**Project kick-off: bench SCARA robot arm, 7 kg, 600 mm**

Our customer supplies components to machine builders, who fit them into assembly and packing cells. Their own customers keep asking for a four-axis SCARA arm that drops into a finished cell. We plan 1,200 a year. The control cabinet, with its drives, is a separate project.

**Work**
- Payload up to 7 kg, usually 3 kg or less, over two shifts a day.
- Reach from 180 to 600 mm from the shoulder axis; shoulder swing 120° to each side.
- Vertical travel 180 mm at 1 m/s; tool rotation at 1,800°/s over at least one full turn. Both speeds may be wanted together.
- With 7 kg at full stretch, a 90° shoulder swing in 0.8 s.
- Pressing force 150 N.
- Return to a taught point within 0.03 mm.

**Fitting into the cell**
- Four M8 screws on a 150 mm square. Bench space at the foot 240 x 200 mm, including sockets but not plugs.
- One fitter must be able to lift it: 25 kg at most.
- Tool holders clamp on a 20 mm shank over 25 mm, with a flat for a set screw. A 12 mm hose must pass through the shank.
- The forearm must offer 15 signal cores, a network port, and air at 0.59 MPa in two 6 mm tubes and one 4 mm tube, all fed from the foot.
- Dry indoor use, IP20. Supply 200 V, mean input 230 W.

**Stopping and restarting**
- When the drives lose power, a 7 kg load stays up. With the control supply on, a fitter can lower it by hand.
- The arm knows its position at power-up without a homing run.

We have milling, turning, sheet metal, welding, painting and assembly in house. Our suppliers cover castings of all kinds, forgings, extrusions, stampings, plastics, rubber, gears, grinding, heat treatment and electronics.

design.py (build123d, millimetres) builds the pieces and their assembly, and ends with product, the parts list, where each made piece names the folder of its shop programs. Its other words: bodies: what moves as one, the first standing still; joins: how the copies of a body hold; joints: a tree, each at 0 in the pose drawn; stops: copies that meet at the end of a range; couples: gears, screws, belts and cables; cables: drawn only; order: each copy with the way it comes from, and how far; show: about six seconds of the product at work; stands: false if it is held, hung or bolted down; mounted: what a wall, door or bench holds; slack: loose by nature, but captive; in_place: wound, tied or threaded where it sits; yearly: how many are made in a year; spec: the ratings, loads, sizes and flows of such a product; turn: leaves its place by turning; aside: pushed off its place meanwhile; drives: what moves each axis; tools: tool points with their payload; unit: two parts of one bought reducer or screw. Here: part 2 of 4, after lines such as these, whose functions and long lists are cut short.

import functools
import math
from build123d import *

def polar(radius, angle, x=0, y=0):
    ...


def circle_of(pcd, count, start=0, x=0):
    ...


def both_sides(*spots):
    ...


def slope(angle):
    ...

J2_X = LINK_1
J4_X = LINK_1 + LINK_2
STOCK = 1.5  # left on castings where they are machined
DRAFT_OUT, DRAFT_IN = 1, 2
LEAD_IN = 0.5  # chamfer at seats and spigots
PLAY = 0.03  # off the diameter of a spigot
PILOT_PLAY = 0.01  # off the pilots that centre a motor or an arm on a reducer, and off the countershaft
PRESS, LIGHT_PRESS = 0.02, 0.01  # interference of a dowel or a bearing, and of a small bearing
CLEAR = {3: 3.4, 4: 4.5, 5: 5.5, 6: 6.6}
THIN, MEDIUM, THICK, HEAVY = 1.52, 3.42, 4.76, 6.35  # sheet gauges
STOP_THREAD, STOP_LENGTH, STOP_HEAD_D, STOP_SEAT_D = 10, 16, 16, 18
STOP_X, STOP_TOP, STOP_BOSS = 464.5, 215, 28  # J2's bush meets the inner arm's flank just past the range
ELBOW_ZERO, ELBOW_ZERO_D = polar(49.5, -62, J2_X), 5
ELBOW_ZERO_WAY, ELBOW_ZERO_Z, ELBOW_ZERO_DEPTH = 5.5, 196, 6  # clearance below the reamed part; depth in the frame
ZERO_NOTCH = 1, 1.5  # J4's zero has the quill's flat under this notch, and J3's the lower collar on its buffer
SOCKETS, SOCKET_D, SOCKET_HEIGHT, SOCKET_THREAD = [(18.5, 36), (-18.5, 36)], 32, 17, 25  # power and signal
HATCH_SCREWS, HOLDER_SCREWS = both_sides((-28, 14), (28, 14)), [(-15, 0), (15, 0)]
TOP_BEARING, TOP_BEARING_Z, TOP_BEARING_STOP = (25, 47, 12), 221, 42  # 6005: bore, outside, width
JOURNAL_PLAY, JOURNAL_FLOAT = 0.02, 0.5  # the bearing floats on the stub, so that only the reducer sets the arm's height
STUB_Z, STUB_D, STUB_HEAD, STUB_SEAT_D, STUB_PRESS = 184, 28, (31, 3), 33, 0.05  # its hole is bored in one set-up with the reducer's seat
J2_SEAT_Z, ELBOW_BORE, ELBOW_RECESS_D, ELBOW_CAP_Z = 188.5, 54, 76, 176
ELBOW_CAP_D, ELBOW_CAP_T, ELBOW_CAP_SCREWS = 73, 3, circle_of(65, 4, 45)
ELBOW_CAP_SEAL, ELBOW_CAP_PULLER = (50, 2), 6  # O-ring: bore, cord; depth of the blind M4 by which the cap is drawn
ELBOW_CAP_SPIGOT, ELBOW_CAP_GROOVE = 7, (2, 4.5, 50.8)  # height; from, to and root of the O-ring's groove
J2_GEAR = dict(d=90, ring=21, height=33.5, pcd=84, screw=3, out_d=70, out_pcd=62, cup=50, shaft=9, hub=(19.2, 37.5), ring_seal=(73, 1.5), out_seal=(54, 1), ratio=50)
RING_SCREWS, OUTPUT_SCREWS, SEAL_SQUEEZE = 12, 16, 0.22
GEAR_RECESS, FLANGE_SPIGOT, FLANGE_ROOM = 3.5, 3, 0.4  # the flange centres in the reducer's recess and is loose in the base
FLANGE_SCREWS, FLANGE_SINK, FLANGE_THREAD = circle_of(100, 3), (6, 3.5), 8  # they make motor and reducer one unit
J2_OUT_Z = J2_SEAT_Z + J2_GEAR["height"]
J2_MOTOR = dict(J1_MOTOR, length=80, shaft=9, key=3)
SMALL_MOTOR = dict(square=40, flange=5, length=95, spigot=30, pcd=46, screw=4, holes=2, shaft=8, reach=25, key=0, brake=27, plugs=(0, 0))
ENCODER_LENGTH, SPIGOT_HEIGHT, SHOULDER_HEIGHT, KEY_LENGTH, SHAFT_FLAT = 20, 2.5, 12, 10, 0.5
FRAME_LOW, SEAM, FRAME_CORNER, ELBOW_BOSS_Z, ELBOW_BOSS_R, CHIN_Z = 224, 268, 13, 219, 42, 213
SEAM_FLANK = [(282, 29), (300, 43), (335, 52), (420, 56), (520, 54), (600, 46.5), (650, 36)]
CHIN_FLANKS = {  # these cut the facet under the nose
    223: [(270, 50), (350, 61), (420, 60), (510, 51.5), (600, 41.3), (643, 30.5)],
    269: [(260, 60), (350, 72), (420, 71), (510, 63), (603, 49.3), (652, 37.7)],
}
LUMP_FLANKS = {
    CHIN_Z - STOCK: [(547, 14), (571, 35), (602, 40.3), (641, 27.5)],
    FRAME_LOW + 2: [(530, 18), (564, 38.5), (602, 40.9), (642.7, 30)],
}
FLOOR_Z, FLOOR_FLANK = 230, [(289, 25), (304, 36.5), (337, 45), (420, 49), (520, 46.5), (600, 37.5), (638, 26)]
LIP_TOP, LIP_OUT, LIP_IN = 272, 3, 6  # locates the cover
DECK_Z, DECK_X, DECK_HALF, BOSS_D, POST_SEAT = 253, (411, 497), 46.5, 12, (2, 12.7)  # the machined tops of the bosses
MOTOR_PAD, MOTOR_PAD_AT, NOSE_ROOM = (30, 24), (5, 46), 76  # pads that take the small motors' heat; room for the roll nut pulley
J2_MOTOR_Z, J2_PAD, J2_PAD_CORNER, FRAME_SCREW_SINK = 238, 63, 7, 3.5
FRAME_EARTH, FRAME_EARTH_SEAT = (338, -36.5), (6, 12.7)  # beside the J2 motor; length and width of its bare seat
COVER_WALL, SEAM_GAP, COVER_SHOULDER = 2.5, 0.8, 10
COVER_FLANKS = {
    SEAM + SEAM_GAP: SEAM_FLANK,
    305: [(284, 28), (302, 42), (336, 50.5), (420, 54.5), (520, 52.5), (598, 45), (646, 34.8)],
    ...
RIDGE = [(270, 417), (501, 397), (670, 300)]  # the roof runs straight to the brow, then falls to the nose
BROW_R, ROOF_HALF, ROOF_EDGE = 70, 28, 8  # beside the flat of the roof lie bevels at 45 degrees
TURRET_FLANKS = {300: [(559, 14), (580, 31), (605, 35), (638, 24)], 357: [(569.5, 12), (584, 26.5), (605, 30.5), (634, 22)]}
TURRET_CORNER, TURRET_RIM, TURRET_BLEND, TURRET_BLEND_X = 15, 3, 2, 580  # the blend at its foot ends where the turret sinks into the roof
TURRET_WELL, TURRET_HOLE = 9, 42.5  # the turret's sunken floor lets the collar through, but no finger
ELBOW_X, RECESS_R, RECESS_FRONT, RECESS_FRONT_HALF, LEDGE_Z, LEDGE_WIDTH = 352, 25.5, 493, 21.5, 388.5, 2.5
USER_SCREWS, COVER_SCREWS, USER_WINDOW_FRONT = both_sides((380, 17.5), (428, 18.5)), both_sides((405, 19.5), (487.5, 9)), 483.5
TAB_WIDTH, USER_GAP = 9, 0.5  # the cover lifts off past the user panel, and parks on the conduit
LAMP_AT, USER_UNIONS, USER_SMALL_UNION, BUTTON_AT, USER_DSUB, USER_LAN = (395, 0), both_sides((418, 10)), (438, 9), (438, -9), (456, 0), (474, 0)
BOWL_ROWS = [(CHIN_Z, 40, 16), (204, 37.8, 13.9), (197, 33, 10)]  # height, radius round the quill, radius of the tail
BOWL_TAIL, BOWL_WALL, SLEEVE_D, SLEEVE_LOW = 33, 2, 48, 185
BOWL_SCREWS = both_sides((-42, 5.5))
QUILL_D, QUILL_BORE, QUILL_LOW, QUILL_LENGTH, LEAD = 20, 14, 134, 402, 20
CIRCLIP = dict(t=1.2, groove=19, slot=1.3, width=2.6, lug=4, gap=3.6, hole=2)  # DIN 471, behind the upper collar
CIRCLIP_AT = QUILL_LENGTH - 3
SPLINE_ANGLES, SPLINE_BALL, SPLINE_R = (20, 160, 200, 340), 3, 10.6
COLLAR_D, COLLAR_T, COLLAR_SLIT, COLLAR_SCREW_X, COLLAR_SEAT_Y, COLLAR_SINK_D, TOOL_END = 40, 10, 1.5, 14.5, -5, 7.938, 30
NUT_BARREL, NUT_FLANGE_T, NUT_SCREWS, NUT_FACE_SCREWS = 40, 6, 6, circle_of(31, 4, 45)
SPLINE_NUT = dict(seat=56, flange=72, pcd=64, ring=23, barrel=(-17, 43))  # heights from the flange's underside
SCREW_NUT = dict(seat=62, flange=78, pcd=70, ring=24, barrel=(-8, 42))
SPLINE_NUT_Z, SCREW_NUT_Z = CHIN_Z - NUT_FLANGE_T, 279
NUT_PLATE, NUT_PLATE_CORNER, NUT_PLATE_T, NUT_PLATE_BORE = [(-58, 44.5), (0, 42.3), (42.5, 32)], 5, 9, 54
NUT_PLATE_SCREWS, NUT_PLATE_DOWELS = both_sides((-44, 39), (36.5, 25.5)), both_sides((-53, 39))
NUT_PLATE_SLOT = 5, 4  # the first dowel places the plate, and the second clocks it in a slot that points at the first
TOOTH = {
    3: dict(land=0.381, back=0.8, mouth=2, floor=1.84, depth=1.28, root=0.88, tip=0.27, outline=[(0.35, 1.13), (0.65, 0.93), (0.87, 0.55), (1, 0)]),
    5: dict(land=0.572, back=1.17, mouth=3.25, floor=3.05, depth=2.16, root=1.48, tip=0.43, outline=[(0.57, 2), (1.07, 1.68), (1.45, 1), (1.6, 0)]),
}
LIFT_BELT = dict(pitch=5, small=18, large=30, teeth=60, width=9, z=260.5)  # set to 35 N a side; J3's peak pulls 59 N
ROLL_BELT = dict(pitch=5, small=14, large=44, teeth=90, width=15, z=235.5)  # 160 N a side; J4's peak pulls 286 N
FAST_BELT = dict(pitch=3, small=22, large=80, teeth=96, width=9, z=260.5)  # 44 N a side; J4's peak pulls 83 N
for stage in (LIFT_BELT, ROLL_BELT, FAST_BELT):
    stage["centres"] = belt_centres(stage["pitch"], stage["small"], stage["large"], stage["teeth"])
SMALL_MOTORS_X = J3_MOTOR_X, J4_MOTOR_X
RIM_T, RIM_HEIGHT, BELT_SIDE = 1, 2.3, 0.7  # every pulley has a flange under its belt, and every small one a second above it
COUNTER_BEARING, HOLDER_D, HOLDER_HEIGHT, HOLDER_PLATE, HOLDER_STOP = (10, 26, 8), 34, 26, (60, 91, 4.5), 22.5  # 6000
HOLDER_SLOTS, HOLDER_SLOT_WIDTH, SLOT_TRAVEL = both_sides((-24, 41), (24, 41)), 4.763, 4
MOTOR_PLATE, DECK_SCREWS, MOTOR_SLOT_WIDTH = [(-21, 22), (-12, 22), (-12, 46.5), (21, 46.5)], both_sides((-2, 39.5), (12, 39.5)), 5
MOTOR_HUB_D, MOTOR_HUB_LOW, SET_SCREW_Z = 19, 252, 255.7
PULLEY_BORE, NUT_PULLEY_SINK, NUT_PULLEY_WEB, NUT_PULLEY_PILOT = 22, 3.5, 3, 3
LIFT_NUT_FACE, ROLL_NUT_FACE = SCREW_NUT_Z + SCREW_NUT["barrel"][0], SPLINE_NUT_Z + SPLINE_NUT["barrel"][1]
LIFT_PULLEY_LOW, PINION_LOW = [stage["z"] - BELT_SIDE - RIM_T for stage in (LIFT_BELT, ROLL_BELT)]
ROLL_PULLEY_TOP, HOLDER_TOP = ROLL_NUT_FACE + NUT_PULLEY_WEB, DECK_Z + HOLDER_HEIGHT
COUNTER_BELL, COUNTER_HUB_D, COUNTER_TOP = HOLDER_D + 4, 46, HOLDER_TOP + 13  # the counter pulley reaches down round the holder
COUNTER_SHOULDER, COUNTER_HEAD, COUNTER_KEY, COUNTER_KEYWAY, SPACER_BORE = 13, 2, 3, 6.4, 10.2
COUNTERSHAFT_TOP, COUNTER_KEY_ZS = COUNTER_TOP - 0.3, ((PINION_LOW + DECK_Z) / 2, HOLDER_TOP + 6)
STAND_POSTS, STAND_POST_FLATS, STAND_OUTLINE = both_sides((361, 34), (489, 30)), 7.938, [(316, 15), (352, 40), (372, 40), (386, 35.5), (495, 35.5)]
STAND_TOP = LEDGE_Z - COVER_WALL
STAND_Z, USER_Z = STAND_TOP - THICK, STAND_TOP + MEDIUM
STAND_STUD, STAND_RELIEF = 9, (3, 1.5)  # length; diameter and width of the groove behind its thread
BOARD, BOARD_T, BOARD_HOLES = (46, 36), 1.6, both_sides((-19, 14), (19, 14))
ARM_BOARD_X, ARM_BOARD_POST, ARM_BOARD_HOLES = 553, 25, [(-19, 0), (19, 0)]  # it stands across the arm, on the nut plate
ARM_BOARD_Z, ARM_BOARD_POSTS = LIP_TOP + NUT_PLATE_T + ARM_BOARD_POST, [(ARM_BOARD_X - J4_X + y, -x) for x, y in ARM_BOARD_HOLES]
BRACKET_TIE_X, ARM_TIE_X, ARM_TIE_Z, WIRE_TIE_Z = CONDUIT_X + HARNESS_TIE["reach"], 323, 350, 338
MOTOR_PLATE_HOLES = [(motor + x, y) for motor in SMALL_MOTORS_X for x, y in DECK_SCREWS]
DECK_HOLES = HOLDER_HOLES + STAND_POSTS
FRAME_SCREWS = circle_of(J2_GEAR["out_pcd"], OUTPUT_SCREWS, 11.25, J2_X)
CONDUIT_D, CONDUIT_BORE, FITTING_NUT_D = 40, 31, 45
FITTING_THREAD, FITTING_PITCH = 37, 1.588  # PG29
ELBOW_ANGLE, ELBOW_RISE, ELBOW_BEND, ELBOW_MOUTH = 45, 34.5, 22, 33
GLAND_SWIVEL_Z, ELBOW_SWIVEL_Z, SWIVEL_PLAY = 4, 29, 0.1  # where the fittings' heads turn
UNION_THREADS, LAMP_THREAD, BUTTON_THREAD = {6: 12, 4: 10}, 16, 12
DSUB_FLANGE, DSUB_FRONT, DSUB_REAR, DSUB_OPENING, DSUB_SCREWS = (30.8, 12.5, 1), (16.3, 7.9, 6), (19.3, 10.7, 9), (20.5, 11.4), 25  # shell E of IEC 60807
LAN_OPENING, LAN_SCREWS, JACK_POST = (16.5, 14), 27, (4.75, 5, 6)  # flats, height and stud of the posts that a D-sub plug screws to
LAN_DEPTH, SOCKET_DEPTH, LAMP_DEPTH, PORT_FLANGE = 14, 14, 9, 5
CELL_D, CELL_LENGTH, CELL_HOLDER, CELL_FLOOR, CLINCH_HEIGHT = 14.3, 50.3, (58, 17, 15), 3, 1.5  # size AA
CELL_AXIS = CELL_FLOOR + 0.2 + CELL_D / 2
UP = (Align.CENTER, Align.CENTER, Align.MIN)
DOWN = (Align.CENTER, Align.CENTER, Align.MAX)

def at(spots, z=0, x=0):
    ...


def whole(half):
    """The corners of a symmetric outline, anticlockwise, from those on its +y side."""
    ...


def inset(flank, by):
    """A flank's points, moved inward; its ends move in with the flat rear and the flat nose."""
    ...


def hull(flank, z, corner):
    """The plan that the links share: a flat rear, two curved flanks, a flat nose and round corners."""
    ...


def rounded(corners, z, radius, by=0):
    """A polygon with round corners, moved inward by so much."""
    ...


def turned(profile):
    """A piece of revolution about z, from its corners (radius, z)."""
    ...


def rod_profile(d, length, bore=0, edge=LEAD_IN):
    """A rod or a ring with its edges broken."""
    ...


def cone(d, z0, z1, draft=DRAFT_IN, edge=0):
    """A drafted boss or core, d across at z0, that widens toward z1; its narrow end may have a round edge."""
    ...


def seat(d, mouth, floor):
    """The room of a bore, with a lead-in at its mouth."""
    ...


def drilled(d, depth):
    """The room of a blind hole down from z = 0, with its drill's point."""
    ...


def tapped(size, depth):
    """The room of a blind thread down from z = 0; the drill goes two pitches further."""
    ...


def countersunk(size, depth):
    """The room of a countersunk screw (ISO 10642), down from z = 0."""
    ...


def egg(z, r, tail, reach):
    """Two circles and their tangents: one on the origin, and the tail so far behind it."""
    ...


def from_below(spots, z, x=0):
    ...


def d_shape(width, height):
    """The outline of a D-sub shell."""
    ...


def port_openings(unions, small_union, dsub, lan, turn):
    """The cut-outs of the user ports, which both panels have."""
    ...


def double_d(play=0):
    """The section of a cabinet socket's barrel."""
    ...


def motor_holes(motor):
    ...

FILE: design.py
def stub_profile():
    (head, thick), shank, journal = STUB_HEAD, (STUB_D + STUB_PRESS) / 2, (TOP_BEARING[0] - JOURNAL_PLAY) / 2
    shoulder, top = TOP_BEARING_Z - JOURNAL_FLOAT - STUB_Z, TOP_BEARING_Z + TOP_BEARING[2] + 1 - STUB_Z
    pin = [(0, top), (journal - 1, top), (journal, top - 1), (journal, shoulder), (shank - LEAD_IN, shoulder), (shank, shoulder - 2), (shank, 0)]
    return [*pin, (head / 2, 0), (head / 2, LEAD_IN - thick), (head / 2 - LEAD_IN, -thick), (0, -thick)]


def make_shoulder_stub():
    """A headed pin, pressed up through the inner arm's hub; its end runs in the bracket's bearing."""
    return turned(stub_profile())


def elbow_cap_profile():
    r, rim, (low, high, root) = (ELBOW_BORE - 2 * PLAY) / 2, ELBOW_CAP_D / 2, ELBOW_CAP_GROOVE
    lid = [(0, -ELBOW_CAP_T), (rim - LEAD_IN, -ELBOW_CAP_T), (rim, LEAD_IN - ELBOW_CAP_T), (rim, 0)]
    groove = [(r, low), (root / 2, low), (root / 2, high), (r, high)]
    return [*lid, (r, 0), *groove, (r, ELBOW_CAP_SPIGOT - LEAD_IN), (r - LEAD_IN, ELBOW_CAP_SPIGOT), (0, ELBOW_CAP_SPIGOT)]


def make_elbow_cap():
    with BuildPart() as cap:
        add(turned(elbow_cap_profile()))
        with Locations(ELBOW_CAP_SCREWS):
            Hole(CLEAR[3] / 2)
        with Locations(from_below([(0, 0)], -ELBOW_CAP_T)):
            add(tapped(4, ELBOW_CAP_PULLER), mode=Mode.SUBTRACT)
    return cap.part


# Outer arm frame


@functools.cache
def frame_skin():
    with BuildPart() as skin:
        loft([hull(inset(SEAM_FLANK, 2.3), FRAME_LOW, FRAME_CORNER - 2), hull(SEAM_FLANK, SEAM, FRAME_CORNER)], ruled=True)
        loft([hull(flank, z, FRAME_CORNER - 2) for z, flank in CHIN_FLANKS.items()], ruled=True, mode=Mode.INTERSECT)
        loft([hull(flank, z, FRAME_CORNER - 1) for z, flank in LUMP_FLANKS.items()], ruled=True)
        loft([hull(inset(SEAM_FLANK, LIP_OUT + by), z, FRAME_CORNER - LIP_OUT) for z, by in ((SEAM, 0), (LIP_TOP + STOCK, 0.4))], ruled=True)
        with Locations((J2_X, 0)):
            add(cone(2 * ELBOW_BOSS_R - 4, ELBOW_BOSS_Z - STOCK, FRAME_LOW + 1, 3))
        with Locations((STOP_X, 0)):
            add(cone(STOP_BOSS, STOP_TOP - STOCK, FRAME_LOW + 1, 3))
    return skin.part


@functools.cache
def frame_room():
    """The trough of the frame, less its bosses, and the two cored bores."""
    top = LIP_TOP + STOCK
    with BuildPart() as room:
        loft([hull(FLOOR_FLANK, FLOOR_Z, 7), hull(inset(SEAM_FLANK, LIP_IN), top, FRAME_CORNER - LIP_IN)], ruled=True)
        fillet(room.edges().group_by(Axis.Z)[0], 2.5)
        with Locations((J4_X, 0)):
            add(cone(NOSE_ROOM, FLOOR_Z + 1, top, DRAFT_OUT, 2))
        extrude(rounded(whole([(270, 70), (J2_X + J2_PAD / 2 + 9, 70)]), J2_MOTOR_Z + STOCK, 0), amount=-12, taper=-15, mode=Mode.SUBTRACT)
        with Locations(DECK_HOLES):
            add(cone(BOSS_D, DECK_Z + STOCK, FRAME_LOW), mode=Mode.SUBTRACT)
        with BuildSketch(Plane.XY.offset(DECK_Z + STOCK)):  # ribs from the bosses to the walls
            with Locations([(x, y + math.copysign(12, y)) for x, y in DECK_HOLES]):
                Rectangle(5, 24)
        extrude(amount=FRAME_LOW - DECK_Z, taper=-DRAFT_IN, mode=Mode.SUBTRACT)
        with BuildSketch(Plane.XY.offset(top + 1)):  # posts of the nut plate and pads of the motor plates
            with Locations([(J4_X + (x + u) / 2, y + math.copysign(4, y)) for (x, y), (u, _) in zip(NUT_PLATE_SCREWS, NUT_PLATE_DOWELS)]):
                RectangleRounded(20, 19, 5)
            with Locations([(J4_X + x + 4, y + math.copysign(4, y)) for x, y in NUT_PLATE_SCREWS[2:]]):
                RectangleRounded(19, 19, 5.5)
            with Locations([(motor + x, y) for motor in SMALL_MOTORS_X for x, y in both_sides(MOTOR_PAD_AT)]):
                RectangleRounded(*MOTOR_PAD, 4)
        extrude(amount=FRAME_LOW - top, taper=-DRAFT_OUT, mode=Mode.SUBTRACT)
        with Locations((J2_X, 0)):
            add(cone(J2_MOTOR["spigot"] - 3 * STOCK, ELBOW_BOSS_Z - STOCK, J2_MOTOR_Z + 2 * STOCK))
        with Locations((J4_X, 0)):
            add(cone(SPLINE_NUT["seat"] - 3 * STOCK, CHIN_Z - STOCK, FLOOR_Z + STOCK))
    return room.part


def frame_casting():
    with BuildPart() as casting:
        add(frame_skin())
        add(frame_room(), mode=Mode.SUBTRACT)
    return casting.part


def make_outer_arm_frame():
    with BuildPart() as frame:
        add(frame_casting())
        with Locations((J2_X, 0, CHIN_Z)):  # chin, lip and elbow boss are faced
            Box(900, 200, LIP_TOP - CHIN_Z, align=UP, mode=Mode.INTERSECT)
        with Locations((J2_X, 0, ELBOW_BOSS_Z)):
            Cylinder(ELBOW_BOSS_R + 5, 5, align=DOWN, mode=Mode.SUBTRACT)
        extrude(rounded(whole([(x, DECK_HALF) for x in DECK_X]), DECK_Z, 10), amount=2 * STOCK, mode=Mode.SUBTRACT)
        with BuildSketch(Plane.XY.offset(DECK_Z)):
            with Locations(STAND_POSTS[:2]):
                SlotCenterToCenter(*POST_SEAT, rotation=90)
        extrude(amount=2 * STOCK, mode=Mode.SUBTRACT)
        with BuildSketch(Plane.XY.offset(J2_MOTOR_Z)):
            with Locations((J2_X, 0)):
                RectangleRounded(J2_PAD, J2_PAD, J2_PAD_CORNER)
            with Locations((FRAME_EARTH[0] + FRAME_EARTH_SEAT[0] / 2, FRAME_EARTH[1])):
                SlotCenterToCenter(*FRAME_EARTH_SEAT)
        extrude(amount=2 * STOCK, mode=Mode.SUBTRACT)
        with Locations((J2_X, 0)):
            add([seat(J2_GEAR["out_d"], ELBOW_BOSS_Z, J2_OUT_Z), seat(J2_MOTOR["spigot"], J2_MOTOR_Z, ELBOW_BOSS_Z)], mode=Mode.SUBTRACT)
        with Locations((J4_X, 0)):
            add(seat(SPLINE_NUT["seat"], CHIN_Z, FLOOR_Z + 1), mode=Mode.SUBTRACT)
        with Locations(at(FRAME_SCREWS, J2_MOTOR_Z - FRAME_SCREW_SINK)):
            Cylinder(6 / 2, 6, align=UP, mode=Mode.SUBTRACT)
            Cylinder(CLEAR[3] / 2, 15, align=DOWN, mode=Mode.SUBTRACT)
        with Locations(at(motor_holes(J2_MOTOR), J2_MOTOR_Z, J2_X)):
            add(tapped(5, 11), mode=Mode.SUBTRACT)
        with Locations(at(DECK_HOLES, DECK_Z) + at(MOTOR_PLATE_HOLES, LIP_TOP) + at(NUT_PLATE_SCREWS, LIP_TOP, J4_X) + from_below(circle_of(SPLINE_NUT["pcd"], NUT_SCREWS), CHIN_Z, J4_X)):
            add(tapped(4, 11.5), mode=Mode.SUBTRACT)
        with Locations(at(NUT_PLATE_DOWELS, LIP_TOP, J4_X)):
            add(drilled(4 - PRESS, 7), mode=Mode.SUBTRACT)
        with Locations(at([FRAME_EARTH], J2_MOTOR_Z)):
            add(tapped(4, 8), mode=Mode.SUBTRACT)
        with Locations(from_below(BOWL_SCREWS, CHIN_Z, J4_X)):
            add(tapped(3, 7.5), mode=Mode.SUBTRACT)
        with Locations((STOP_X, 0, STOP_TOP)):
            Cylinder(STOP_THREAD / 2, FLOOR_Z - STOP_TOP, align=UP, mode=Mode.SUBTRACT)
            Cylinder(STOP_BOSS / 2 + 1, 2 * STOCK, align=DOWN, mode=Mode.SUBTRACT)
        with Locations(from_below([ELBOW_ZERO], FRAME_LOW)):
            add(drilled(ELBOW_ZERO_D, ELBOW_ZERO_DEPTH), mode=Mode.SUBTRACT)
    return frame.part


# Covers of the outer arm


def above_roof(wall):
    """All that lies above the roof and its two bevels."""
    start, brow = RIDGE[:2]
    with BuildPart() as above:
        with BuildLine(Plane.XZ) as ridge:
            FilletPolyline(*RIDGE, radius=BROW_R)
        with BuildSketch(Plane((start[0], 0, start[1]), x_dir=(0, 1, 0), z_dir=(brow[0] - start[0], 0, brow[1] - start[1]))) as section:
            flat, wide = ROOF_HALF - wall * slope(22.5), 65
            Polygon((-wide, flat - wide - wall), (-flat, -wall), (flat, -wall), (wide, flat - wide - wall), (wide, 120), (-wide, 120), align=None)
            fillet([v for v in section.vertices() if abs(v.X) < wide - 1], ROOF_EDGE - wall)
        sweep(path=ridge.wire())
    return above.part


@functools.cache
def cover_body(wall):
    """The cover as a solid, or with its wall the room inside it."""
    (foot, base), (top, rim) = TURRET_FLANKS.items()
    with BuildPart() as body:
        loft([hull(inset(flank, wall), z, FRAME_CORNER - wall) for z, flank in COVER_FLANKS.items()])
        add(above_roof(wall), mode=Mode.SUBTRACT)
        fillet(body.edges(Select.NEW), COVER_SHOULDER - wall)
        loft([hull(inset(base, wall), foot, TURRET_CORNER - wall), hull(inset(rim, wall), top - wall, TURRET_CORNER - wall)], ruled=True)
        if not wall:
            seam, across = body.edges(Select.NEW), Plane.YZ.offset(TURRET_BLEND_X)
            behind = split(bisect_by=across, keep=Keep.BOTTOM, mode=Mode.PRIVATE)
            split(bisect_by=across)
            fillet([e for e in body.edges() if e.center().X > TURRET_BLEND_X + 1 and any(s.distance_to(e @ 0.5) < 0.01 for s in seam)], TURRET_BLEND)
            add(behind)
            fillet([e for e in body.edges() if abs(e.center().Z - top) < 0.01 and e.bounding_box().size.Z < 0.01], 2)
    return body.part


def recess_plan(z, by, front=RECESS_FRONT):
    """The sunken field of the user panel: round about the conduit, narrower toward the front."""
    r, half = RECESS_R - by, RECESS_FRONT_HALF - by
    with BuildSketch(Plane.XY.offset(z)) as plan:
        with BuildLine():
            ThreePointArc((ELBOW_X, r), (ELBOW_X - r, 0), (ELBOW_X, -r))
            Polyline((ELBOW_X, -r), (front - by, -half), (front - by, half), (ELBOW_X, r))
        make_face()
        fillet(plan.vertices().group_by(Axis.X)[-1], 4.5 - by)
    return plan.sketch


def ledges(spots, z, more=0):
    """What reaches into the recess: a ledge across its front, and a tab at each of these screws."""
    with BuildSketch(Plane.XY.offset(z)) as plan:
        with Locations((USER_WINDOW_FRONT - more, 0)):
            Rectangle(20, 3 * RECESS_R, align=(Align.MIN, Align.CENTER))
        with Locations([(x, y + math.copysign(5, y)) for x, y in spots]):
            SlotCenterToCenter(10, TAB_WIDTH + 2 * more, rotation=90)
    return plan.sketch


def turret_well(wall):
    top, rim = list(TURRET_FLANKS.items())[-1]
    with BuildPart() as well:
        loft([hull(inset(rim, by - wall), z, TURRET_CORNER - by + wall) for z, by in ((top - TURRET_WELL - wall, TURRET_RIM + 0.2), (top + 5, TURRET_RIM - 0.1))], ruled=True)
    return well.part


def cover_room():
    with BuildPart() as room:
        add(cover_body(COVER_WALL))
        add(turret_well(COVER_WALL), mode=Mode.SUBTRACT)
        loft([recess_plan(STAND_TOP, 0.3 - COVER_WALL), recess_plan(STAND_TOP + 30, -0.4 - COVER_WALL)], ruled=True, mode=Mode.SUBTRACT)
    return room.part


def cover_openings():
    floor = max(TURRET_FLANKS) - TURRET_WELL
    with BuildPart() as openings:
        loft([recess_plan(STAND_TOP, 0), recess_plan(STAND_TOP + 32, -0.7)], ruled=True)
        extrude(ledges(COVER_SCREWS[:2], STAND_TOP), amount=COVER_WALL, mode=Mode.SUBTRACT)
        with Locations(at(COVER_SCREWS, LEDGE_Z)):
            Cylinder(CLEAR[3] / 2, COVER_WALL, align=DOWN)
        add(turret_well(0))
        with Locations((J4_X, 0, floor)):
            Cylinder(TURRET_HOLE / 2, COVER_WALL, align=DOWN)
    return openings.part


def make_outer_arm_cover():
    with BuildPart() as cover:
        add(cover_body(0))
        add(cover_room(), mode=Mode.SUBTRACT)
        add(cover_openings(), mode=Mode.SUBTRACT)
    return cover.part


def bowl_body(wall):
    """The lower nut cover as a solid, or with its wall the room inside it."""
    with BuildPart() as body:
        loft([egg(z + wall * lift, r - wall * shrink, tail - wall * shrink, BOWL_TAIL) for (z, r, tail), (lift, shrink) in zip(BOWL_ROWS, ((0, 1), (0.4, 1), (1, 0.7)))])
        add(cone(SLEEVE_D - 2 * wall - 0.3, SLEEVE_LOW, BOWL_ROWS[1][0], 1))
    return body.part


def bowl_well(wall):
    """The well in the tail in which the two screws sit."""
    x, y = BOWL_SCREWS[1]
    with BuildPart() as well:
        with BuildSketch(Plane.XY.offset(CHIN_Z - BOWL_WALL - 0.5 + 1.5 * wall)):
            with Locations((x + 3.2 + wall, 0)):
                RectangleRounded(20, 2 * (y + 3.3 + wall), 3 + wall, align=(Align.MAX, Align.CENTER))
        extrude(amount=-18, taper=-1)
    return well.part


def bowl_room():
    with BuildPart() as room:
        add(bowl_body(BOWL_WALL))
        add(bowl_well(BOWL_WALL), mode=Mode.SUBTRACT)
    return room.part


def bowl_openings():
    with BuildPart() as openings:
        add(bowl_well(0))
        with Locations(at(BOWL_SCREWS, CHIN_Z)):
            Cylinder(CLEAR[3] / 2, 4, align=DOWN)
        with Locations((0, (SLEEVE_D - BOWL_WALL) / 2, SLEEVE_LOW)):
            Box(ZERO_NOTCH[0], 2 * BOWL_WALL, ZERO_NOTCH[1], align=UP)
    return openings.part


def make_lower_nut_cover():
    with BuildPart() as cover:
        add(bowl_body(0))
        add([bowl_room(), bowl_openings()], mode=Mode.SUBTRACT)
    return cover.part


def stand_stud_profile():
    r, (neck, width) = 4 / 2, STAND_RELIEF
    return [(0, -STAND_STUD), (r - LEAD_IN, -STAND_STUD), (r, LEAD_IN - STAND_STUD), (r, -width), (neck / 2, -width), (neck / 2, 0), (0, 0)]


def make_stand_post():
    with BuildPart() as post:
        add(hexagon(STAND_POST_FLATS, 0, STAND_Z - DECK_Z))
        add(turned(stand_stud_profile()))
        with Locations((0, 0, STAND_Z - DECK_Z)):
            add(tapped(4, 10), mode=Mode.SUBTRACT)
    return post.part


def make_stand_plate():
    with BuildPart() as plate:
        extrude(rounded(whole(STAND_OUTLINE), 0, 5), amount=THICK)
        with BuildSketch():
            add(recess_plan(0, LEDGE_WIDTH))
            add(ledges(USER_SCREWS + COVER_SCREWS[:2], 0), mode=Mode.SUBTRACT)
        extrude(amount=THICK, mode=Mode.SUBTRACT)
        with Locations(at(STAND_POSTS + [(ARM_TIE_X, 0)], THICK)):
            add(countersunk(4, THICK), mode=Mode.SUBTRACT)
        with Locations(USER_SCREWS + COVER_SCREWS):
            Cylinder(3 / 2, THICK, align=UP, mode=Mode.SUBTRACT)
    return plate.part


def make_user_panel():
    """Lies on the stand plate, clear of the cover, and is thick enough to bear the conduit."""
    with BuildPart() as panel:
        with BuildSketch():
            add(recess_plan(0, USER_GAP))
            add(ledges(COVER_SCREWS[:2], 0, USER_GAP), mode=Mode.SUBTRACT)
            for spots, d in ((USER_SCREWS, CLEAR[3]), ([(ELBOW_X, 0)], FITTING_THREAD + 0.4), ([LAMP_AT], LAMP_THREAD + 0.2), ([BUTTON_AT], BUTTON_THREAD + 0.2)):
                with Locations(spots):
                    Circle(d / 2, mode=Mode.SUBTRACT)
            add(port_openings(USER_UNIONS, USER_SMALL_UNION, USER_DSUB, USER_LAN, 90), mode=Mode.SUBTRACT)
        extrude(amount=MEDIUM)
    return panel.part


# Belt drives


def pitch_r(stage, wheel):
    return stage[wheel] * stage["pitch"] / (2 * math.pi)


def tip_r(stage, wheel):
    return pitch_r(stage, wheel) - TOOTH[stage["pitch"]]["land"]


def rim_r(stage, wheel):
    return round(tip_r(stage, wheel) + RIM_HEIGHT, 1)


def core_r(stage, wheel):
    return tip_r(stage, wheel) - TOOTH[stage["pitch"]]["depth"] - 0.4


def tooth_face(stage):
    """The heights between which a pulley has its teeth."""
    return stage["z"] - BELT_SIDE, stage["z"] + stage["width"] + BELT_SIDE


def teeth(stage, wheel, top=None):
    """The toothed ring of a pulley, with its first groove on +x."""
    tooth, tip, (low, high) = TOOTH[stage["pitch"]], tip_r(stage, wheel), tooth_face(stage)
    with BuildSketch() as groove:
        Polygon(*whole([(-tooth["depth"], tooth["floor"] / 2), (0.3, tooth["mouth"] / 2)]), align=None)
        fillet(groove.vertices().group_by(Axis.X)[0], tooth["root"])
    with BuildPart() as ring:
        with BuildSketch(Plane.XY.offset(low)) as plan:
            Circle(tip)
            with PolarLocations(tip, stage[wheel]):
                add(groove.sketch, mode=Mode.SUBTRACT)
            fillet([v for v in plan.vertices() if math.hypot(v.X, v.Y) > tip - 0.01], tooth["tip"])
            Circle(core_r(stage, wheel), mode=Mode.SUBTRACT)
        extrude(amount=(top or high) - low)
    return ring.part


def flanges(stage, wheel, both=True):
    """A pulley's profile from its lower flange up, inside its teeth."""
    rim, core, (low, high) = rim_r(stage, wheel), core_r(stage, wheel), tooth_face(stage)
    return [(rim, low - RIM_T), (rim, low), (core, low), (core, high)] + ([(rim, high), (rim, high + RIM_T)] if both else [])


def belt_lean(stage):
    return math.asin((pitch_r(stage, "small") - pitch_r(stage, "large")) / stage["centres"])


def belt_shift(stage, turn):
    """Where the first tooth lies along the belt, if the large pulley is turned by so many degrees."""
    lean = belt_lean(stage)
    return (stage["centres"] * math.cos(lean) + (math.pi / 2 - lean - math.radians(turn)) * pitch_r(stage, "large")) % stage["pitch"]


def small_turn(stage, turn):
    """The angle at which the small pulley then meshes."""
    return math.degrees(math.pi / 2 - belt_lean(stage) - belt_shift(stage, turn) / pitch_r(stage, "small")) % (360 / stage["small"])


def belt(stage, turn):
    """An endless toothed belt; the small pulley stands on the origin and the large one on +x."""
    r1, r2, centres, lean, tooth = pitch_r(stage, "small"), pitch_r(stage, "large"), stage["centres"], belt_lean(stage), TOOTH[stage["pitch"]]
    run, wrap = centres * math.cos(lean), r2 * (math.pi - 2 * lean)

    def point(s, out):
        s %= stage["teeth"] * stage["pitch"]
        if s < run:
            return (r1 + out) * math.sin(lean) + s * math.cos(lean), (r1 + out) * math.cos(lean) - s * math.sin(lean)
        if s < run + wrap:
            return polar(r2 + out, math.degrees(math.pi / 2 - lean - (s - run) / r2), centres)
        if s < 2 * run + wrap:
            x, y = point(2 * run + wrap - s - 1e-9, out)
            return x, -y
        return polar(r1 + out, math.degrees(lean - math.pi / 2 - (s - 2 * run - wrap) / r1))

    outline = [(-u, depth) for u, depth in tooth["outline"][::-1]] + tooth["outline"]
    inside = [point(belt_shift(stage, turn) + k * stage["pitch"] + u, -tooth["land"] - depth) for k in range(stage["teeth"]) for u, depth in outline]
    (x1, y1), (x2, y2) = point(0, tooth["back"]), point(run, tooth["back"])
    with BuildPart() as loop:
        with BuildLine() as back:
            Line((x1, y1), (x2, y2))
            ThreePointArc((x2, y2), (centres + r2 + tooth["back"], 0), (x2, -y2))
            Line((x2, -y2), (x1, -y1))
            ThreePointArc((x1, -y1), (-r1 - tooth["back"], 0), (x1, y1))
        extrude(Face(back.wire(), [Wire.make_polygon(inside)]), amount=stage["width"], dir=(0, 0, 1))
    return loop.part


# Each pulley has its origin on its axis, at the height of the robot's foot


def motor_pulley(stage):
    """Two flanges, and below them a hub with two set screws."""
    bore, hub, wheel = SMALL_MOTOR["shaft"] / 2, MOTOR_HUB_D / 2, flanges(stage, "small")
    with BuildPart() as pulley:
        add(turned([(bore, MOTOR_HUB_LOW), (hub, MOTOR_HUB_LOW), (hub, wheel[0][1]), *wheel, (bore, wheel[-1][1])]))
        add(teeth(stage, "small"))
        with Locations([Location((0, 0, SET_SCREW_Z), turn) * Rot(0, 90, 0) for turn in (0, 90)]):
            Cylinder(4 / 2, hub, align=UP, mode=Mode.SUBTRACT)
    return pulley.part


def make_lift_nut_pulley():
    """Its upper flange centres it on the screw nut."""
    bore, pilot, top = PULLEY_BORE / 2, NUT_BARREL / 2, LIFT_NUT_FACE + NUT_PULLEY_PILOT
    with BuildPart() as pulley:
        add(turned([(bore, LIFT_PULLEY_LOW), *flanges(LIFT_BELT, "large")[:-1], (rim_r(LIFT_BELT, "large"), top), (pilot, top), (pilot, LIFT_NUT_FACE), (bore, LIFT_NUT_FACE)]))
        add(teeth(LIFT_BELT, "large"))
        with Locations(at(NUT_FACE_SCREWS, LIFT_PULLEY_LOW)):
            Cylinder(6 / 2, NUT_PULLEY_SINK, align=UP, mode=Mode.SUBTRACT)
            Cylinder(CLEAR[3] / 2, 20, align=UP, mode=Mode.SUBTRACT)
    return pulley.part


def counter_keyway(low, high):
    with BuildPart() as keyway:
        with Locations((0, 0, low)):
            Box(COUNTER_KEYWAY, COUNTER_KEY, high - low, align=(Align.MIN, Align.CENTER, Align.MIN))
    return keyway.part


def make_counter_pulley():
    bore, boss, bell, hub, wheel = COUNTER_BEARING[0] / 2, COUNTER_SHOULDER / 2 + 0.5, COUNTER_BELL / 2, COUNTER_HUB_D / 2, flanges(FAST_BELT, "large", False)
    inside = [(bore, COUNTER_TOP), (bore, HOLDER_TOP), (boss, HOLDER_TOP), (boss, HOLDER_TOP + 1), (bell, HOLDER_TOP + 1), (bell, wheel[0][1])]
    with BuildPart() as pulley:
        add(turned([*wheel, (hub, wheel[-1][1]), (hub, COUNTER_TOP), *inside]))
        add(teeth(FAST_BELT, "large"))
        add(counter_keyway(HOLDER_TOP, COUNTER_TOP), mode=Mode.SUBTRACT)
    return pulley.part


def make_roll_pinion():
    bore, boss, wheel = COUNTER_BEARING[0] / 2, COUNTER_SHOULDER / 2 + 0.5, flanges(ROLL_BELT, "small")
    with BuildPart() as pinion:
        add(turned([(bore, PINION_LOW), *wheel, (boss, wheel[-1][1]), (boss, DECK_Z), (bore, DECK_Z)]))
        add(teeth(ROLL_BELT, "small"))
        add(counter_keyway(PINION_LOW, DECK_Z), mode=Mode.SUBTRACT)
    return pinion.part


def make_roll_nut_pulley():
    """A cup over the upper end of the spline nut."""
    bore, cup = PULLEY_BORE / 2, NUT_BARREL / 2
    inside = [(bore, ROLL_PULLEY_TOP), (bore, ROLL_NUT_FACE), (cup, ROLL_NUT_FACE), (cup, PINION_LOW + LEAD_IN), (cup + LEAD_IN, PINION_LOW)]
    with BuildPart() as pulley:
        add(turned([*flanges(ROLL_BELT, "large", False)[:-1], (core_r(ROLL_BELT, "large"), ROLL_PULLEY_TOP), *inside]))
        add(teeth(ROLL_BELT, "large", ROLL_PULLEY_TOP))
        with Locations(at(NUT_FACE_SCREWS, ROLL_PULLEY_TOP)):
            Cylinder(CLEAR[3] / 2, NUT_PULLEY_WEB, align=DOWN, mode=Mode.SUBTRACT)
    return pulley.part


def key_depth(width):
    return {3: 1.8, 4: 2.5}[width]


def key_room(width, shaft, z):
    """A parallel key (DIN 6885 A) on +x in its shaft, with its middle at z."""
    with BuildPart() as key:
        with BuildSketch(Plane.YZ.offset(shaft / 2 - key_depth(width))):
            with Locations((0, z)):
                SlotOverall(KEY_LENGTH, width, rotation=90)
        extrude(amount=width)
    return key.part


def key_place(width, shaft, z):
    return Location((shaft / 2 - key_depth(width), 0, z), (0, 90, 0))

def countershaft_profile():
    r, head, low = (COUNTER_BEARING[0] - PILOT_PLAY) / 2, COUNTER_SHOULDER / 2, PINION_LOW - COUNTER_HEAD
    return [(0, low), (head - LEAD_IN, low), (head, low + LEAD_IN), (head, PINION_LOW), (r, PINION_LOW), (r, COUNTERSHAFT_TOP - LEAD_IN), (r - LEAD_IN, COUNTERSHAFT_TOP), (0, COUNTERSHAFT_TOP)]


def make_countershaft():
    """Its screw clamps pinion, inner rings, spacer and pulley against its head."""
    with BuildPart() as counter:
        add(turned(countershaft_profile()))
        add([key_room(COUNTER_KEY, COUNTER_BEARING[0], z) for z in COUNTER_KEY_ZS], mode=Mode.SUBTRACT)
        with Locations((0, 0, COUNTERSHAFT_TOP)):
            add(tapped(4, 9), mode=Mode.SUBTRACT)
    return counter.part


def make_countershaft_holder():
    (length, width, thick), (_, outside, wide) = HOLDER_PLATE, COUNTER_BEARING
    with BuildPart() as holder:
        with BuildSketch():
            RectangleRounded(length, width, 3)
            with Locations(HOLDER_SLOTS):
                SlotCenterToCenter(SLOT_TRAVEL, HOLDER_SLOT_WIDTH, mode=Mode.SUBTRACT)
        extrude(amount=thick)
        Cylinder(HOLDER_D / 2, HOLDER_HEIGHT, align=UP)
        Hole(HOLDER_STOP / 2)
        add([seat(outside - LIGHT_PRESS, 0, wide), seat(outside - LIGHT_PRESS, HOLDER_HEIGHT, HOLDER_HEIGHT - wide)], mode=Mode.SUBTRACT)
    return holder.part


def spacer_profile():
    return rod_profile(COUNTER_SHOULDER, HOLDER_HEIGHT - 2 * COUNTER_BEARING[2], SPACER_BORE, 0.2)


def make_bearing_spacer():
    """Lies between the inner rings, so that the shaft's screw doesn't load the balls."""
    return turned(spacer_profile())


def make_motor_plate():
    """Leads a small motor's heat into two pads of the frame, and slides on them to tension the belt."""
    with BuildPart() as plate:
        with BuildSketch():
            add(rounded(whole(MOTOR_PLATE), 0, 3.5))
            Circle(SMALL_MOTOR["spigot"] / 2 + 0.15, mode=Mode.SUBTRACT)
            with Locations(DECK_SCREWS):
                SlotCenterToCenter(SLOT_TRAVEL, MOTOR_SLOT_WIDTH, mode=Mode.SUBTRACT)
            with Locations(circle_of(SMALL_MOTOR["pcd"], 4, 45)):  # the motor goes on either way round
                Circle(4 / 2, mode=Mode.SUBTRACT)
        extrude(amount=HEAVY)
    return plate.part


def make_nut_plate():
    with BuildPart() as plate:
        extrude(rounded(whole(NUT_PLATE), 0, NUT_PLATE_CORNER), amount=NUT_PLATE_T)
        Hole(NUT_PLATE_BORE / 2)
        add(seat(SCREW_NUT["flange"], NUT_PLATE_T, SCREW_NUT_Z - LIP_TOP), mode=Mode.SUBTRACT)
        for spots, d in ((NUT_PLATE_SCREWS, CLEAR[4]), (NUT_PLATE_DOWELS[:1], 4), (ARM_BOARD_POSTS, 3), (circle_of(SCREW_NUT["pcd"], NUT_SCREWS), 4)):
            with Locations(spots):
                Hole(d / 2)
        with BuildSketch():
            with Locations(NUT_PLATE_DOWELS[1]):
                SlotOverall(*NUT_PLATE_SLOT, rotation=90)
        extrude(amount=NUT_PLATE_T, mode=Mode.SUBTRACT)
    return plate.part


def make_stop_collar():
    with BuildPart() as collar:
        add(turned(rod_profile(COLLAR_D, COLLAR_T, QUILL_D)))
        Box(COLLAR_D, COLLAR_SLIT, COLLAR_T, align=(Align.MIN, Align.CENTER, Align.MIN), mode=Mode.SUBTRACT)
        with BuildSketch(Plane.XZ.offset(-COLLAR_SEAT_Y)):  # the screw's head lies in a notch
            SlotCenterPoint((COLLAR_D / 2, COLLAR_T / 2), (COLLAR_SCREW_X, COLLAR_T / 2), COLLAR_SINK_D)
        extrude(amount=COLLAR_D, mode=Mode.SUBTRACT)
        with Locations(Location((COLLAR_SCREW_X, COLLAR_SEAT_Y, COLLAR_T / 2), (90, 0, 0))):
            Cylinder(CLEAR[4] / 2, -COLLAR_SEAT_Y, align=DOWN, mode=Mode.SUBTRACT)
            Cylinder(4 / 2, COLLAR_D, align=DOWN, mode=Mode.SUBTRACT)
    return collar.part


def bare_board(holes):
    """The bare outline of both circuit boards."""
    with BuildPart() as board:
        with BuildSketch():
            Rectangle(*BOARD)
            with Locations(holes):
                Circle(3.2 / 2, mode=Mode.SUBTRACT)
        extrude(amount=BOARD_T)
    return board.part


def make_arm_board():
    return bare_board(ARM_BOARD_HOLES)


def make_battery_board():
    return bare_board(BOARD_HOLES)




def motor_plan(motor, z, relieved=True):
    side, head = motor["square"], motor["screw"] + 0.4
    with BuildSketch(Plane.XY.offset(z)) as plan:
        Rectangle(side, side)
        Circle(0.675 * side, mode=Mode.INTERSECT)
        if relieved:  # room for the screws and their key
            with PolarLocations(motor["pcd"] / 2 + 2, 4, 45):
                SlotCenterToCenter(4, 2 * head - 1, mode=Mode.SUBTRACT)
    return plan.sketch


def motor_plug(motor, encoder):
    """The plugs lie on the motor's +x side."""
    return motor["square"] / 2 + 5, motor["plugs"][encoder], (ENCODER_LENGTH / 2 - 8 if encoder else ENCODER_LENGTH + motor["brake"] + 4) - motor["length"]


def motor_stator(motor):
    """The face that bolts on lies on z = 0, and the body below it."""
    side, back = motor["square"], ENCODER_LENGTH - motor["length"]
    with BuildPart() as stator:
        extrude(motor_plan(motor, 0, False), amount=-motor["flange"])
        extrude(motor_plan(motor, back), amount=-back)
        Cylinder((motor["spigot"] - PILOT_PLAY) / 2, SPIGOT_HEIGHT, align=UP)
        chamfer(stator.edges().group_by(Axis.Z)[-1], 0.3)
        with Locations(motor_holes(motor)):
            Hole(CLEAR[motor["screw"]] / 2, motor["flange"])
        with Locations((0, 0, back + 7)):
            Cylinder(side / 4 + 0.5, -back - 15, align=UP, mode=Mode.SUBTRACT)
        Hole(motor_journal(motor) / 2 + 0.03)
        x, y, z = motor_plug(motor, False)
        with Locations((x, y, z)):  # keyed power plug
            Box(10, 12, 16, align=UP)
        if motor["brake"]:  # its keyed plug; the brake itself lies between winding and encoder
            with Locations((x, y, back + 6)):
                Box(10, 8, 10, align=UP)
    return stator.part


def motor_encoder(motor):
    with BuildPart() as encoder:
        extrude(motor_plan(motor, -motor["length"]), amount=ENCODER_LENGTH)
        with Locations((0, 0, ENCODER_LENGTH - motor["length"])):
            Cylinder(motor["square"] / 4, 9, align=DOWN, mode=Mode.SUBTRACT)
        with Locations(motor_plug(motor, True)):  # keyed signal plug
            Box(10, 10, 14, align=UP)
    return encoder.part


def motor_journal(motor):
    return motor["shaft"] + (4 if motor["key"] else 0)


def motor_key_z(motor):
    return motor["reach"] - KEY_LENGTH / 2 - 2


def motor_rotor(motor):
    back, core, journal, shaft, reach = ENCODER_LENGTH - motor["length"], motor["square"] / 4, motor_journal(motor) / 2, (motor["shaft"] - 0.01) / 2, motor["reach"]
    with BuildPart() as rotor:
        add(turned([(0, back - 6), (core - 1, back - 6), (core - 1, back - 4), (journal, back - 4), (journal, back + 7.1), (core, back + 7.1), (core, -8.1), (journal, -8.1), (journal, SHOULDER_HEIGHT if motor["key"] else 3), (shaft, SHOULDER_HEIGHT if motor["key"] else 3), (shaft, reach - LEAD_IN), (shaft - LEAD_IN, reach), (0, reach)]))
        if motor["key"]:
            add(key_room(motor["key"], motor["shaft"], motor_key_z(motor)), mode=Mode.SUBTRACT)
            with Locations((0, 0, reach)):
                Hole(4 / 2, 10)
        else:
            with Locations([Rot(0, 0, turn) * Pos(motor["shaft"] / 2 - SHAFT_FLAT, 0, 5) for turn in (0, 90)]):
                Box(2, 10, reach, align=(Align.MIN, Align.CENTER, Align.MIN), mode=Mode.SUBTRACT)
    return rotor.part


def seal_depth(seal):
    return seal[1] * (1 - SEAL_SQUEEZE)


def seal_radii(seal):
    return [(seal[0] + seal[1]) / 2 + side * 0.65 * seal[1] for side in (-1, 1)]


def seal_groove(seal, z):
    """A face groove for an O-ring, upward from z."""
    inner, outer = seal_radii(seal)
    return turned([(inner, z), (outer, z), (outer, z + seal_depth(seal)), (inner, z + seal_depth(seal))])


def gear_housing(gear, flange_screws=()):
    """Outer ring of the crossed roller bearing with the hat-shaped flexspline; it bolts down on z = 0, and has a pilot recess there."""
    r, pilot, cup, top = (gear["d"] - PLAY) / 2, gear["out_d"] / 2, gear["cup"] / 2, gear["height"] - 2
    out, brim = pilot + 0.03, GEAR_RECESS + 0.5
    hat = [(out, brim), (cup + 0.5, brim), (cup + 0.5, top), (cup, top), (cup, GEAR_RECESS), (pilot, GEAR_RECESS)]
    with BuildPart() as housing:
        add(turned([(pilot, 0), (r - LEAD_IN, 0), (r, LEAD_IN), (r, gear["ring"]), (out, gear["ring"]), (out, 15), (out + 2.5, 12.5), (out, 10), *hat]))
        add(seal_groove(gear["ring_seal"], 0), mode=Mode.SUBTRACT)
        with Locations(circle_of(gear["pcd"], RING_SCREWS, 15)):
            Hole(CLEAR[gear["screw"]] / 2)
        if flange_screws:
            with Locations(flange_screws):
                Cylinder(3 / 2, FLANGE_THREAD, align=UP, mode=Mode.SUBTRACT)
    return housing.part


def gear_output(gear):
    """Inner ring of the bearing with the circular spline."""
    r, bore, low, top = (gear["out_d"] - PILOT_PLAY) / 2, gear["cup"] / 2 + 0.8, GEAR_RECESS + 1.5, gear["height"]
    with BuildPart() as output:
        add(turned([(bore, low), (r, low), (r, 10.05), (r + 2.45, 12.5), (r, 14.95), (r, top - LEAD_IN), (r - LEAD_IN, top), (bore, top)]))
        add(seal_groove(gear["out_seal"], top - seal_depth(gear["out_seal"])), mode=Mode.SUBTRACT)
        with Locations(at(circle_of(gear["out_pcd"], OUTPUT_SCREWS, 11.25), top)):
            Hole(gear["screw"] / 2, 11)
    return output.part


def wave_generator(gear, motor):
    (low, high), bore, cam, top = gear["hub"], gear["shaft"] / 2, gear["cup"] / 2 - 0.05, gear["height"] - 2
    with BuildPart() as generator:
        with Locations((0, 0, low)):
            Cylinder(12, high - low, align=UP)
        add(turned([(11, top - 19 if low == 0 else top - 10), (cam - 6, top - 10), (cam, top - 10), (cam, top), (cam - 6, top), (cam - 6, top - 4), (11, top - 13 if low == 0 else top - 4)]))
        Hole(bore)
        Box(bore + motor["key"] - key_depth(motor["key"]) + 0.2, motor["key"], 50, align=(Align.MIN, Align.CENTER, Align.MIN), mode=Mode.SUBTRACT)
    return generator.part


def nut_ring(nut):
    """The flanged outer ring of a nut's two-row bearing; the flange's underside lies on z = 0."""
    bore, r, flange = NUT_BARREL / 2 + 3.03, (nut["seat"] - PLAY) / 2, (nut["flange"] - PLAY) / 2
    with BuildPart() as ring:
        add(turned([(bore, 0), (flange - LEAD_IN, 0), (flange, LEAD_IN), (flange, NUT_FLANGE_T), (r, NUT_FLANGE_T), (r, nut["ring"] - LEAD_IN), (r - LEAD_IN, nut["ring"]), (bore, nut["ring"]), (bore, 17), (bore + 1.5, 17), (bore + 1.5, 6), (bore, 6)]))
        with Locations(circle_of(nut["pcd"], NUT_SCREWS)):
            Hole(CLEAR[4] / 2)
    return ring.part


def nut_barrel(nut, splined):
    (low, high), bore, r = nut["barrel"], QUILL_D / 2 + 0.03, (NUT_BARREL - PLAY) / 2
    race = NUT_BARREL / 2 + 3
    with BuildPart() as barrel:
        add(turned([(bore, low), (r - LEAD_IN, low), (r, low + LEAD_IN), (r, 0), (race, 0), (race, 6.05), (race + 1.5, 6.05), (race + 1.5, 16.95), (race, 16.95), (race, nut["ring"]), (r, nut["ring"]), (r, high - LEAD_IN), (r - LEAD_IN, high), (bore, high)]))
        if splined:  # the rows of balls
            with Locations(at([polar(SPLINE_R, angle) for angle in SPLINE_ANGLES], low + 4)):
                Cylinder(SPLINE_BALL / 2 - 0.02, high - low - 8, align=UP)
        with Locations(at(NUT_FACE_SCREWS, high - 8 if splined else low)):
            Cylinder(3 / 2, 8, align=UP, mode=Mode.SUBTRACT)
    return barrel.part


def make_quill():
    """Hollow ball screw spline shaft."""
    r, bore = QUILL_D / 2, QUILL_BORE / 2
    with BuildPart() as quill:
        add(turned([(bore, 0), (r - 0.8, 0), (r, 0.8), (r, QUILL_LENGTH - LEAD_IN), (r - LEAD_IN, QUILL_LENGTH), (bore, QUILL_LENGTH)]))
        with Locations([polar(SPLINE_R, angle) for angle in SPLINE_ANGLES]):
            Cylinder(SPLINE_BALL / 2, QUILL_LENGTH, align=UP, mode=Mode.SUBTRACT)
        with Locations((0, r, TOOL_END / 2)):  # the tool's set screw bears on this flat
            Box(12, 2, 10, mode=Mode.SUBTRACT)
        with Locations((0, 0, CIRCLIP_AT)):
            add(tube(CIRCLIP["groove"], QUILL_D + 1, CIRCLIP["slot"]), mode=Mode.SUBTRACT)
    return quill.part


# Bought: conduit fittings, lamp, button and connectors. Each seats on its panel at z = 0


def hexagon(flats, low, high, bore=0):
    with BuildPart() as prism:
        with BuildSketch(Plane.XY.offset(low)):
            RegularPolygon(flats / 2, 6, major_radius=False)
            if bore:
                Circle(bore / 2, mode=Mode.SUBTRACT)
        extrude(amount=high - low)
    return prism.part


def conduit_socket(length):
    """The ribbed cap that grips the conduit, up from z = 0."""
    r, bore, mouth = FITTING_NUT_D / 2, CONDUIT_BORE / 2, CONDUIT_D / 2 + 0.3
    with BuildPart() as socket:
        add(turned([(bore, 0), (r, 0), (r, length - 2), (r - 1, length), (mouth, length), (mouth, 4), (bore, 4)]))
        with Locations((0, 0, 4)):
            with PolarLocations(r + 1, 16):
                Cylinder(1.6, length, align=UP, mode=Mode.SUBTRACT)
    return socket.part


def swivel_neck(play=0):
    """The lipped neck by which a fitting's head turns in its foot, down from z = 0."""
    bore = CONDUIT_BORE / 2
    neck, lip = bore + 1.5 + play, bore + 2.5 + play
    return turned([(bore, 0), (neck, 0), (neck, play - 1.5), (lip, play - 1.5), (lip, -3 - play), (bore, -3 - play)])


def make_conduit_gland():
    bore = CONDUIT_BORE / 2
    with BuildPart() as gland:
        add(turned([(bore, -10), (FITTING_THREAD / 2, -10), (FITTING_THREAD / 2, 0), (25, 0), (25, 2), (FITTING_NUT_D / 2, GLAND_SWIVEL_Z), (bore, GLAND_SWIVEL_Z)]))
        with Locations((0, 0, GLAND_SWIVEL_Z)):
            add(swivel_neck(SWIVEL_PLAY), mode=Mode.SUBTRACT)
    return gland.part


def make_gland_head():
    with BuildPart() as head:
        with Locations((0, 0, GLAND_SWIVEL_Z)):
            add([conduit_socket(19), swivel_neck()])
    return head.part


def make_elbow_foot():
    bore = CONDUIT_BORE / 2
    with BuildPart() as foot:
        add(hexagon(42, 18, ELBOW_SWIVEL_Z, CONDUIT_BORE))
        add(turned([(bore, -9), (FITTING_THREAD / 2, -9), (FITTING_THREAD / 2, 0), (22, 0), (22, 18), (bore, 18)]))
        with Locations((0, 0, ELBOW_SWIVEL_Z)):
            add(swivel_neck(SWIVEL_PLAY), mode=Mode.SUBTRACT)
    return foot.part


ELBOW_END = Location((-ELBOW_BEND, 0, ELBOW_RISE), (0, -ELBOW_ANGLE, 0)) * Pos(ELBOW_BEND, 0, 0)


def make_conduit_elbow():
    bore, pipe = CONDUIT_BORE / 2, 19
    with BuildPart() as elbow:
        with Locations((0, 0, ELBOW_SWIVEL_Z)):
            add([tube(CONDUIT_BORE, 2 * pipe, ELBOW_RISE - ELBOW_SWIVEL_Z), swivel_neck()])
        with BuildSketch(Plane.XY.offset(ELBOW_RISE)):
            Circle(pipe)
            Circle(bore, mode=Mode.SUBTRACT)
        revolve(axis=Axis((-ELBOW_BEND, 0, ELBOW_RISE), (0, -1, 0)), revolution_arc=ELBOW_ANGLE)
        with Locations(ELBOW_END):
            add(turned([(bore, 0), (pipe, 0), (24, 1), (24, 5), (21, 5), (21, 8), (23.5, 8), (23.5, 12), (bore, 12)]))
        with Locations(ELBOW_END * Pos(0, 0, 12)):
            add(conduit_socket(ELBOW_MOUTH - 12))
    return elbow.part


def ring_nut(thread, outside):
    with BuildPart() as nut:
        Cylinder(outside / 2, 5, align=DOWN)
        Hole(thread / 2)
        with PolarLocations(outside / 2, 6):
            Box(3, 4, 10, mode=Mode.SUBTRACT)
    return nut.part


def lock_nut(thread, height=2.5):
    return hexagon(thread + (3 if thread > 12 else 2), -height, 0, thread)


def make_lamp_body():
    return turned([(0, -LAMP_DEPTH), (LAMP_THREAD / 2, -LAMP_DEPTH), (LAMP_THREAD / 2, 0), (9.3, 0), (9.3, 21), (7, 21), (7, 17), (0, 17)])


def make_lamp_lens():
    with BuildPart() as lens:
        with Locations((0, 0, 21)):
            Cylinder(8.8, 12, align=UP)
            Cylinder(7, 3, align=DOWN)
        fillet(lens.edges().sort_by(Axis.Z)[-1], 8.5)
    return lens.part


def make_button():
    r = BUTTON_THREAD / 2
    return turned([(0, -12), (r, -12), (r, 0), (r + 1, 0), (r + 1, 4), (r - 1.5, 4), (r - 1.5, 7), (0, 7)])


def union(tube):
    r, bore = UNION_THREADS[tube] / 2, tube / 2 + 0.05
    with BuildPart() as fitting:
        add(turned([(bore, -10), (r, -10), (r, 0), (r - 0.5, 0), (r - 0.5, 13), (bore + 1, 13), (bore + 1, 15), (r - 0.7, 15), (r - 0.7, 16.5), (bore, 16.5)]))
        add(hexagon(2 * r + 2, 0, 5, 2 * bore))
    return fitting.part


def make_network_socket():
    """RJ45; its flange, under z = 0, goes behind a thin panel or in front of a thick one."""
    (width, height), nose = LAN_OPENING, 5
    with BuildPart() as socket:
        with BuildSketch():
            RectangleRounded(LAN_SCREWS + 6, height + 2.5, 2)
            with GridLocations(LAN_SCREWS, 0, 2, 1):
                Circle(3 / 2, mode=Mode.SUBTRACT)
        extrude(amount=-PORT_FLANGE)
        with BuildSketch(Plane.XY.offset(-LAN_DEPTH)):
            RectangleRounded(width - 0.6, height - 0.6, 1.5)
        extrude(amount=LAN_DEPTH + nose)
        with Locations((0, 0, nose)):
            Box(width - 4.6, height - 4.6, nose, align=DOWN, mode=Mode.SUBTRACT)
    return socket.part


def make_dsub_socket():
    """Its flange lies in front of the panel, and its rear shell passes through."""
    with BuildPart() as socket:
        with BuildSketch():
            RectangleRounded(*DSUB_FLANGE[:2], 1)
            with GridLocations(DSUB_SCREWS, 0, 2, 1):
                Circle(3.1 / 2, mode=Mode.SUBTRACT)
        extrude(amount=DSUB_FLANGE[2])
        extrude(d_shape(*DSUB_FRONT[:2]), amount=DSUB_FLANGE[2] + DSUB_FRONT[2], dir=(0, 0, 1))
        extrude(d_shape(*DSUB_REAR[:2]), amount=DSUB_REAR[2], dir=(0, 0, -1))
    return socket.part


def make_jack_post():
    flats, height, stud = JACK_POST
    with BuildPart() as post:
        add(hexagon(flats, 0, height))
        Cylinder(3 / 2, stud, align=DOWN)
        with Locations((0, 0, height)):
            Hole(2.85 / 2, height - 1)  # 4-40 UNC
    return post.part


def make_cabinet_socket():
    """Keyed round socket for one of the two cables from the cabinet."""
    r = SOCKET_D / 2
    with BuildPart() as socket:
        extrude(double_d(), amount=SOCKET_DEPTH, dir=(0, 0, -1))
        add(turned([(0, 0), (r, 0), (r, SOCKET_HEIGHT - 1.5), (r - 1.5, SOCKET_HEIGHT), (r - 4, SOCKET_HEIGHT), (r - 4, 2), (0, 2)]))
        with Locations((0, r - 4, 2)):
            Box(3, 3, SOCKET_HEIGHT - 4, align=UP)
    return socket.part


def make_cell_holder():
    with BuildPart() as holder:
        Box(*CELL_HOLDER, align=DOWN)
        with Locations((0, 0, -CELL_AXIS)):  # its thin walls reach past the cell's middle
            Cylinder(CELL_D / 2, CELL_LENGTH, rotation=(0, 90, 0), mode=Mode.SUBTRACT)
        with Locations(from_below(HOLDER_SCREWS, -CELL_FLOOR)):
            add(countersunk(3, CELL_FLOOR), mode=Mode.SUBTRACT)
            Cylinder(3.5, CELL_FLOOR, align=UP, mode=Mode.SUBTRACT)
    return holder.part


def make_cell():
    r = CELL_D / 2
    return turned([(0, 0), (r, 0), (r, CELL_LENGTH - 1.2), (2.55, CELL_LENGTH - 1.2), (2.55, CELL_LENGTH), (0, CELL_LENGTH)])


# Bought: standard parts


@functools.cache
def screw(standard, size, length):
    """The face that bears on the work lies on z = 0, and the shank points to -z."""
    r, tip = size / 2, min(0.12 * size, 0.6)
    head, key = {"ISO4762": ({3: 5.5, 4: 7, 5: 8.5, 10: STOP_HEAD_D}, {3: 2.5, 4: 3, 5: 4, 10: 8}), "ISO7380": ({3: 5.7, 4: 7.6}, {3: 2, 4: 2.5}), "ISO10642": ({3: 6.72, 4: 8.96}, {3: 2, 4: 2.5}), "ISO4026": ({4: 4}, {4: 2})}[standard]
    rim = head[size] / 2
    top = {
        "ISO4762": [(r, 0), (rim, 0), (rim, 0.9 * size), (rim - 0.1 * size, size), (0, size)],
        "ISO7380": [(r, 0), (rim, 0), (rim, 0.08 * size), (0.8 * rim, 0.33 * size), (0.45 * rim, 0.55 * size), (0, 0.55 * size)],
        "ISO10642": [(r, r - rim), (rim, 0), (0, 0)],
        "ISO4026": [(r, 0), (0, 0)],
    }[standard]
    with BuildPart() as piece:
        add(turned([(0, -length), (r - tip, -length), (r, tip - length), *top]))
        add(hexagon(key[size], top[-1][1] - 0.45 * size, top[-1][1]), mode=Mode.SUBTRACT)
    return piece.part


def parallel_key(width):
    with BuildPart() as key:
        with BuildSketch():
            SlotOverall(KEY_LENGTH, width)
        extrude(amount=width)
        chamfer(key.faces().sort_by(Axis.Z)[0].edges() + key.faces().sort_by(Axis.Z)[-1].edges(), 0.2)
    return key.part


def tube(bore, outside, length):
    return turned([(bore / 2, 0), (outside / 2, 0), (outside / 2, length), (bore / 2, length)])


def o_ring(seal):
    with BuildPart() as ring:
        Torus((seal[0] + seal[1]) / 2, seal[1] / 2)
    return ring.part


def standoff(size, length, stud):
    """With a stud below, or without one a second thread."""
    with BuildPart() as post:
        add(hexagon({3: 5.5, 4: 7}[size], 0, length))
        if stud:
            Cylinder(size / 2, stud, align=DOWN)
        with Locations([(0, 0, length)] if stud else [(0, 0, 0), (0, 0, length)]):
            Hole(size / 2, min(2 * size, length - 1))
    return post.part


def cable_tie(tie):
    """Drawn tight round a bundle on the origin and a hexagon post behind it."""
    (width, thick), post = tie["strap"], tie["flats"] / math.sqrt(3)
    with BuildPart() as loop:
        extrude(egg(0, tie["bundle"] + thick, post + thick, tie["reach"]), amount=width / 2, both=True)
        with Locations((tie["bundle"] + thick / 2, 0)):
            Box(*tie["head"], align=(Align.MIN, Align.CENTER, Align.CENTER))
        extrude(egg(0, tie["bundle"], post, tie["reach"]), amount=width, both=True, mode=Mode.SUBTRACT)
    return loop.part
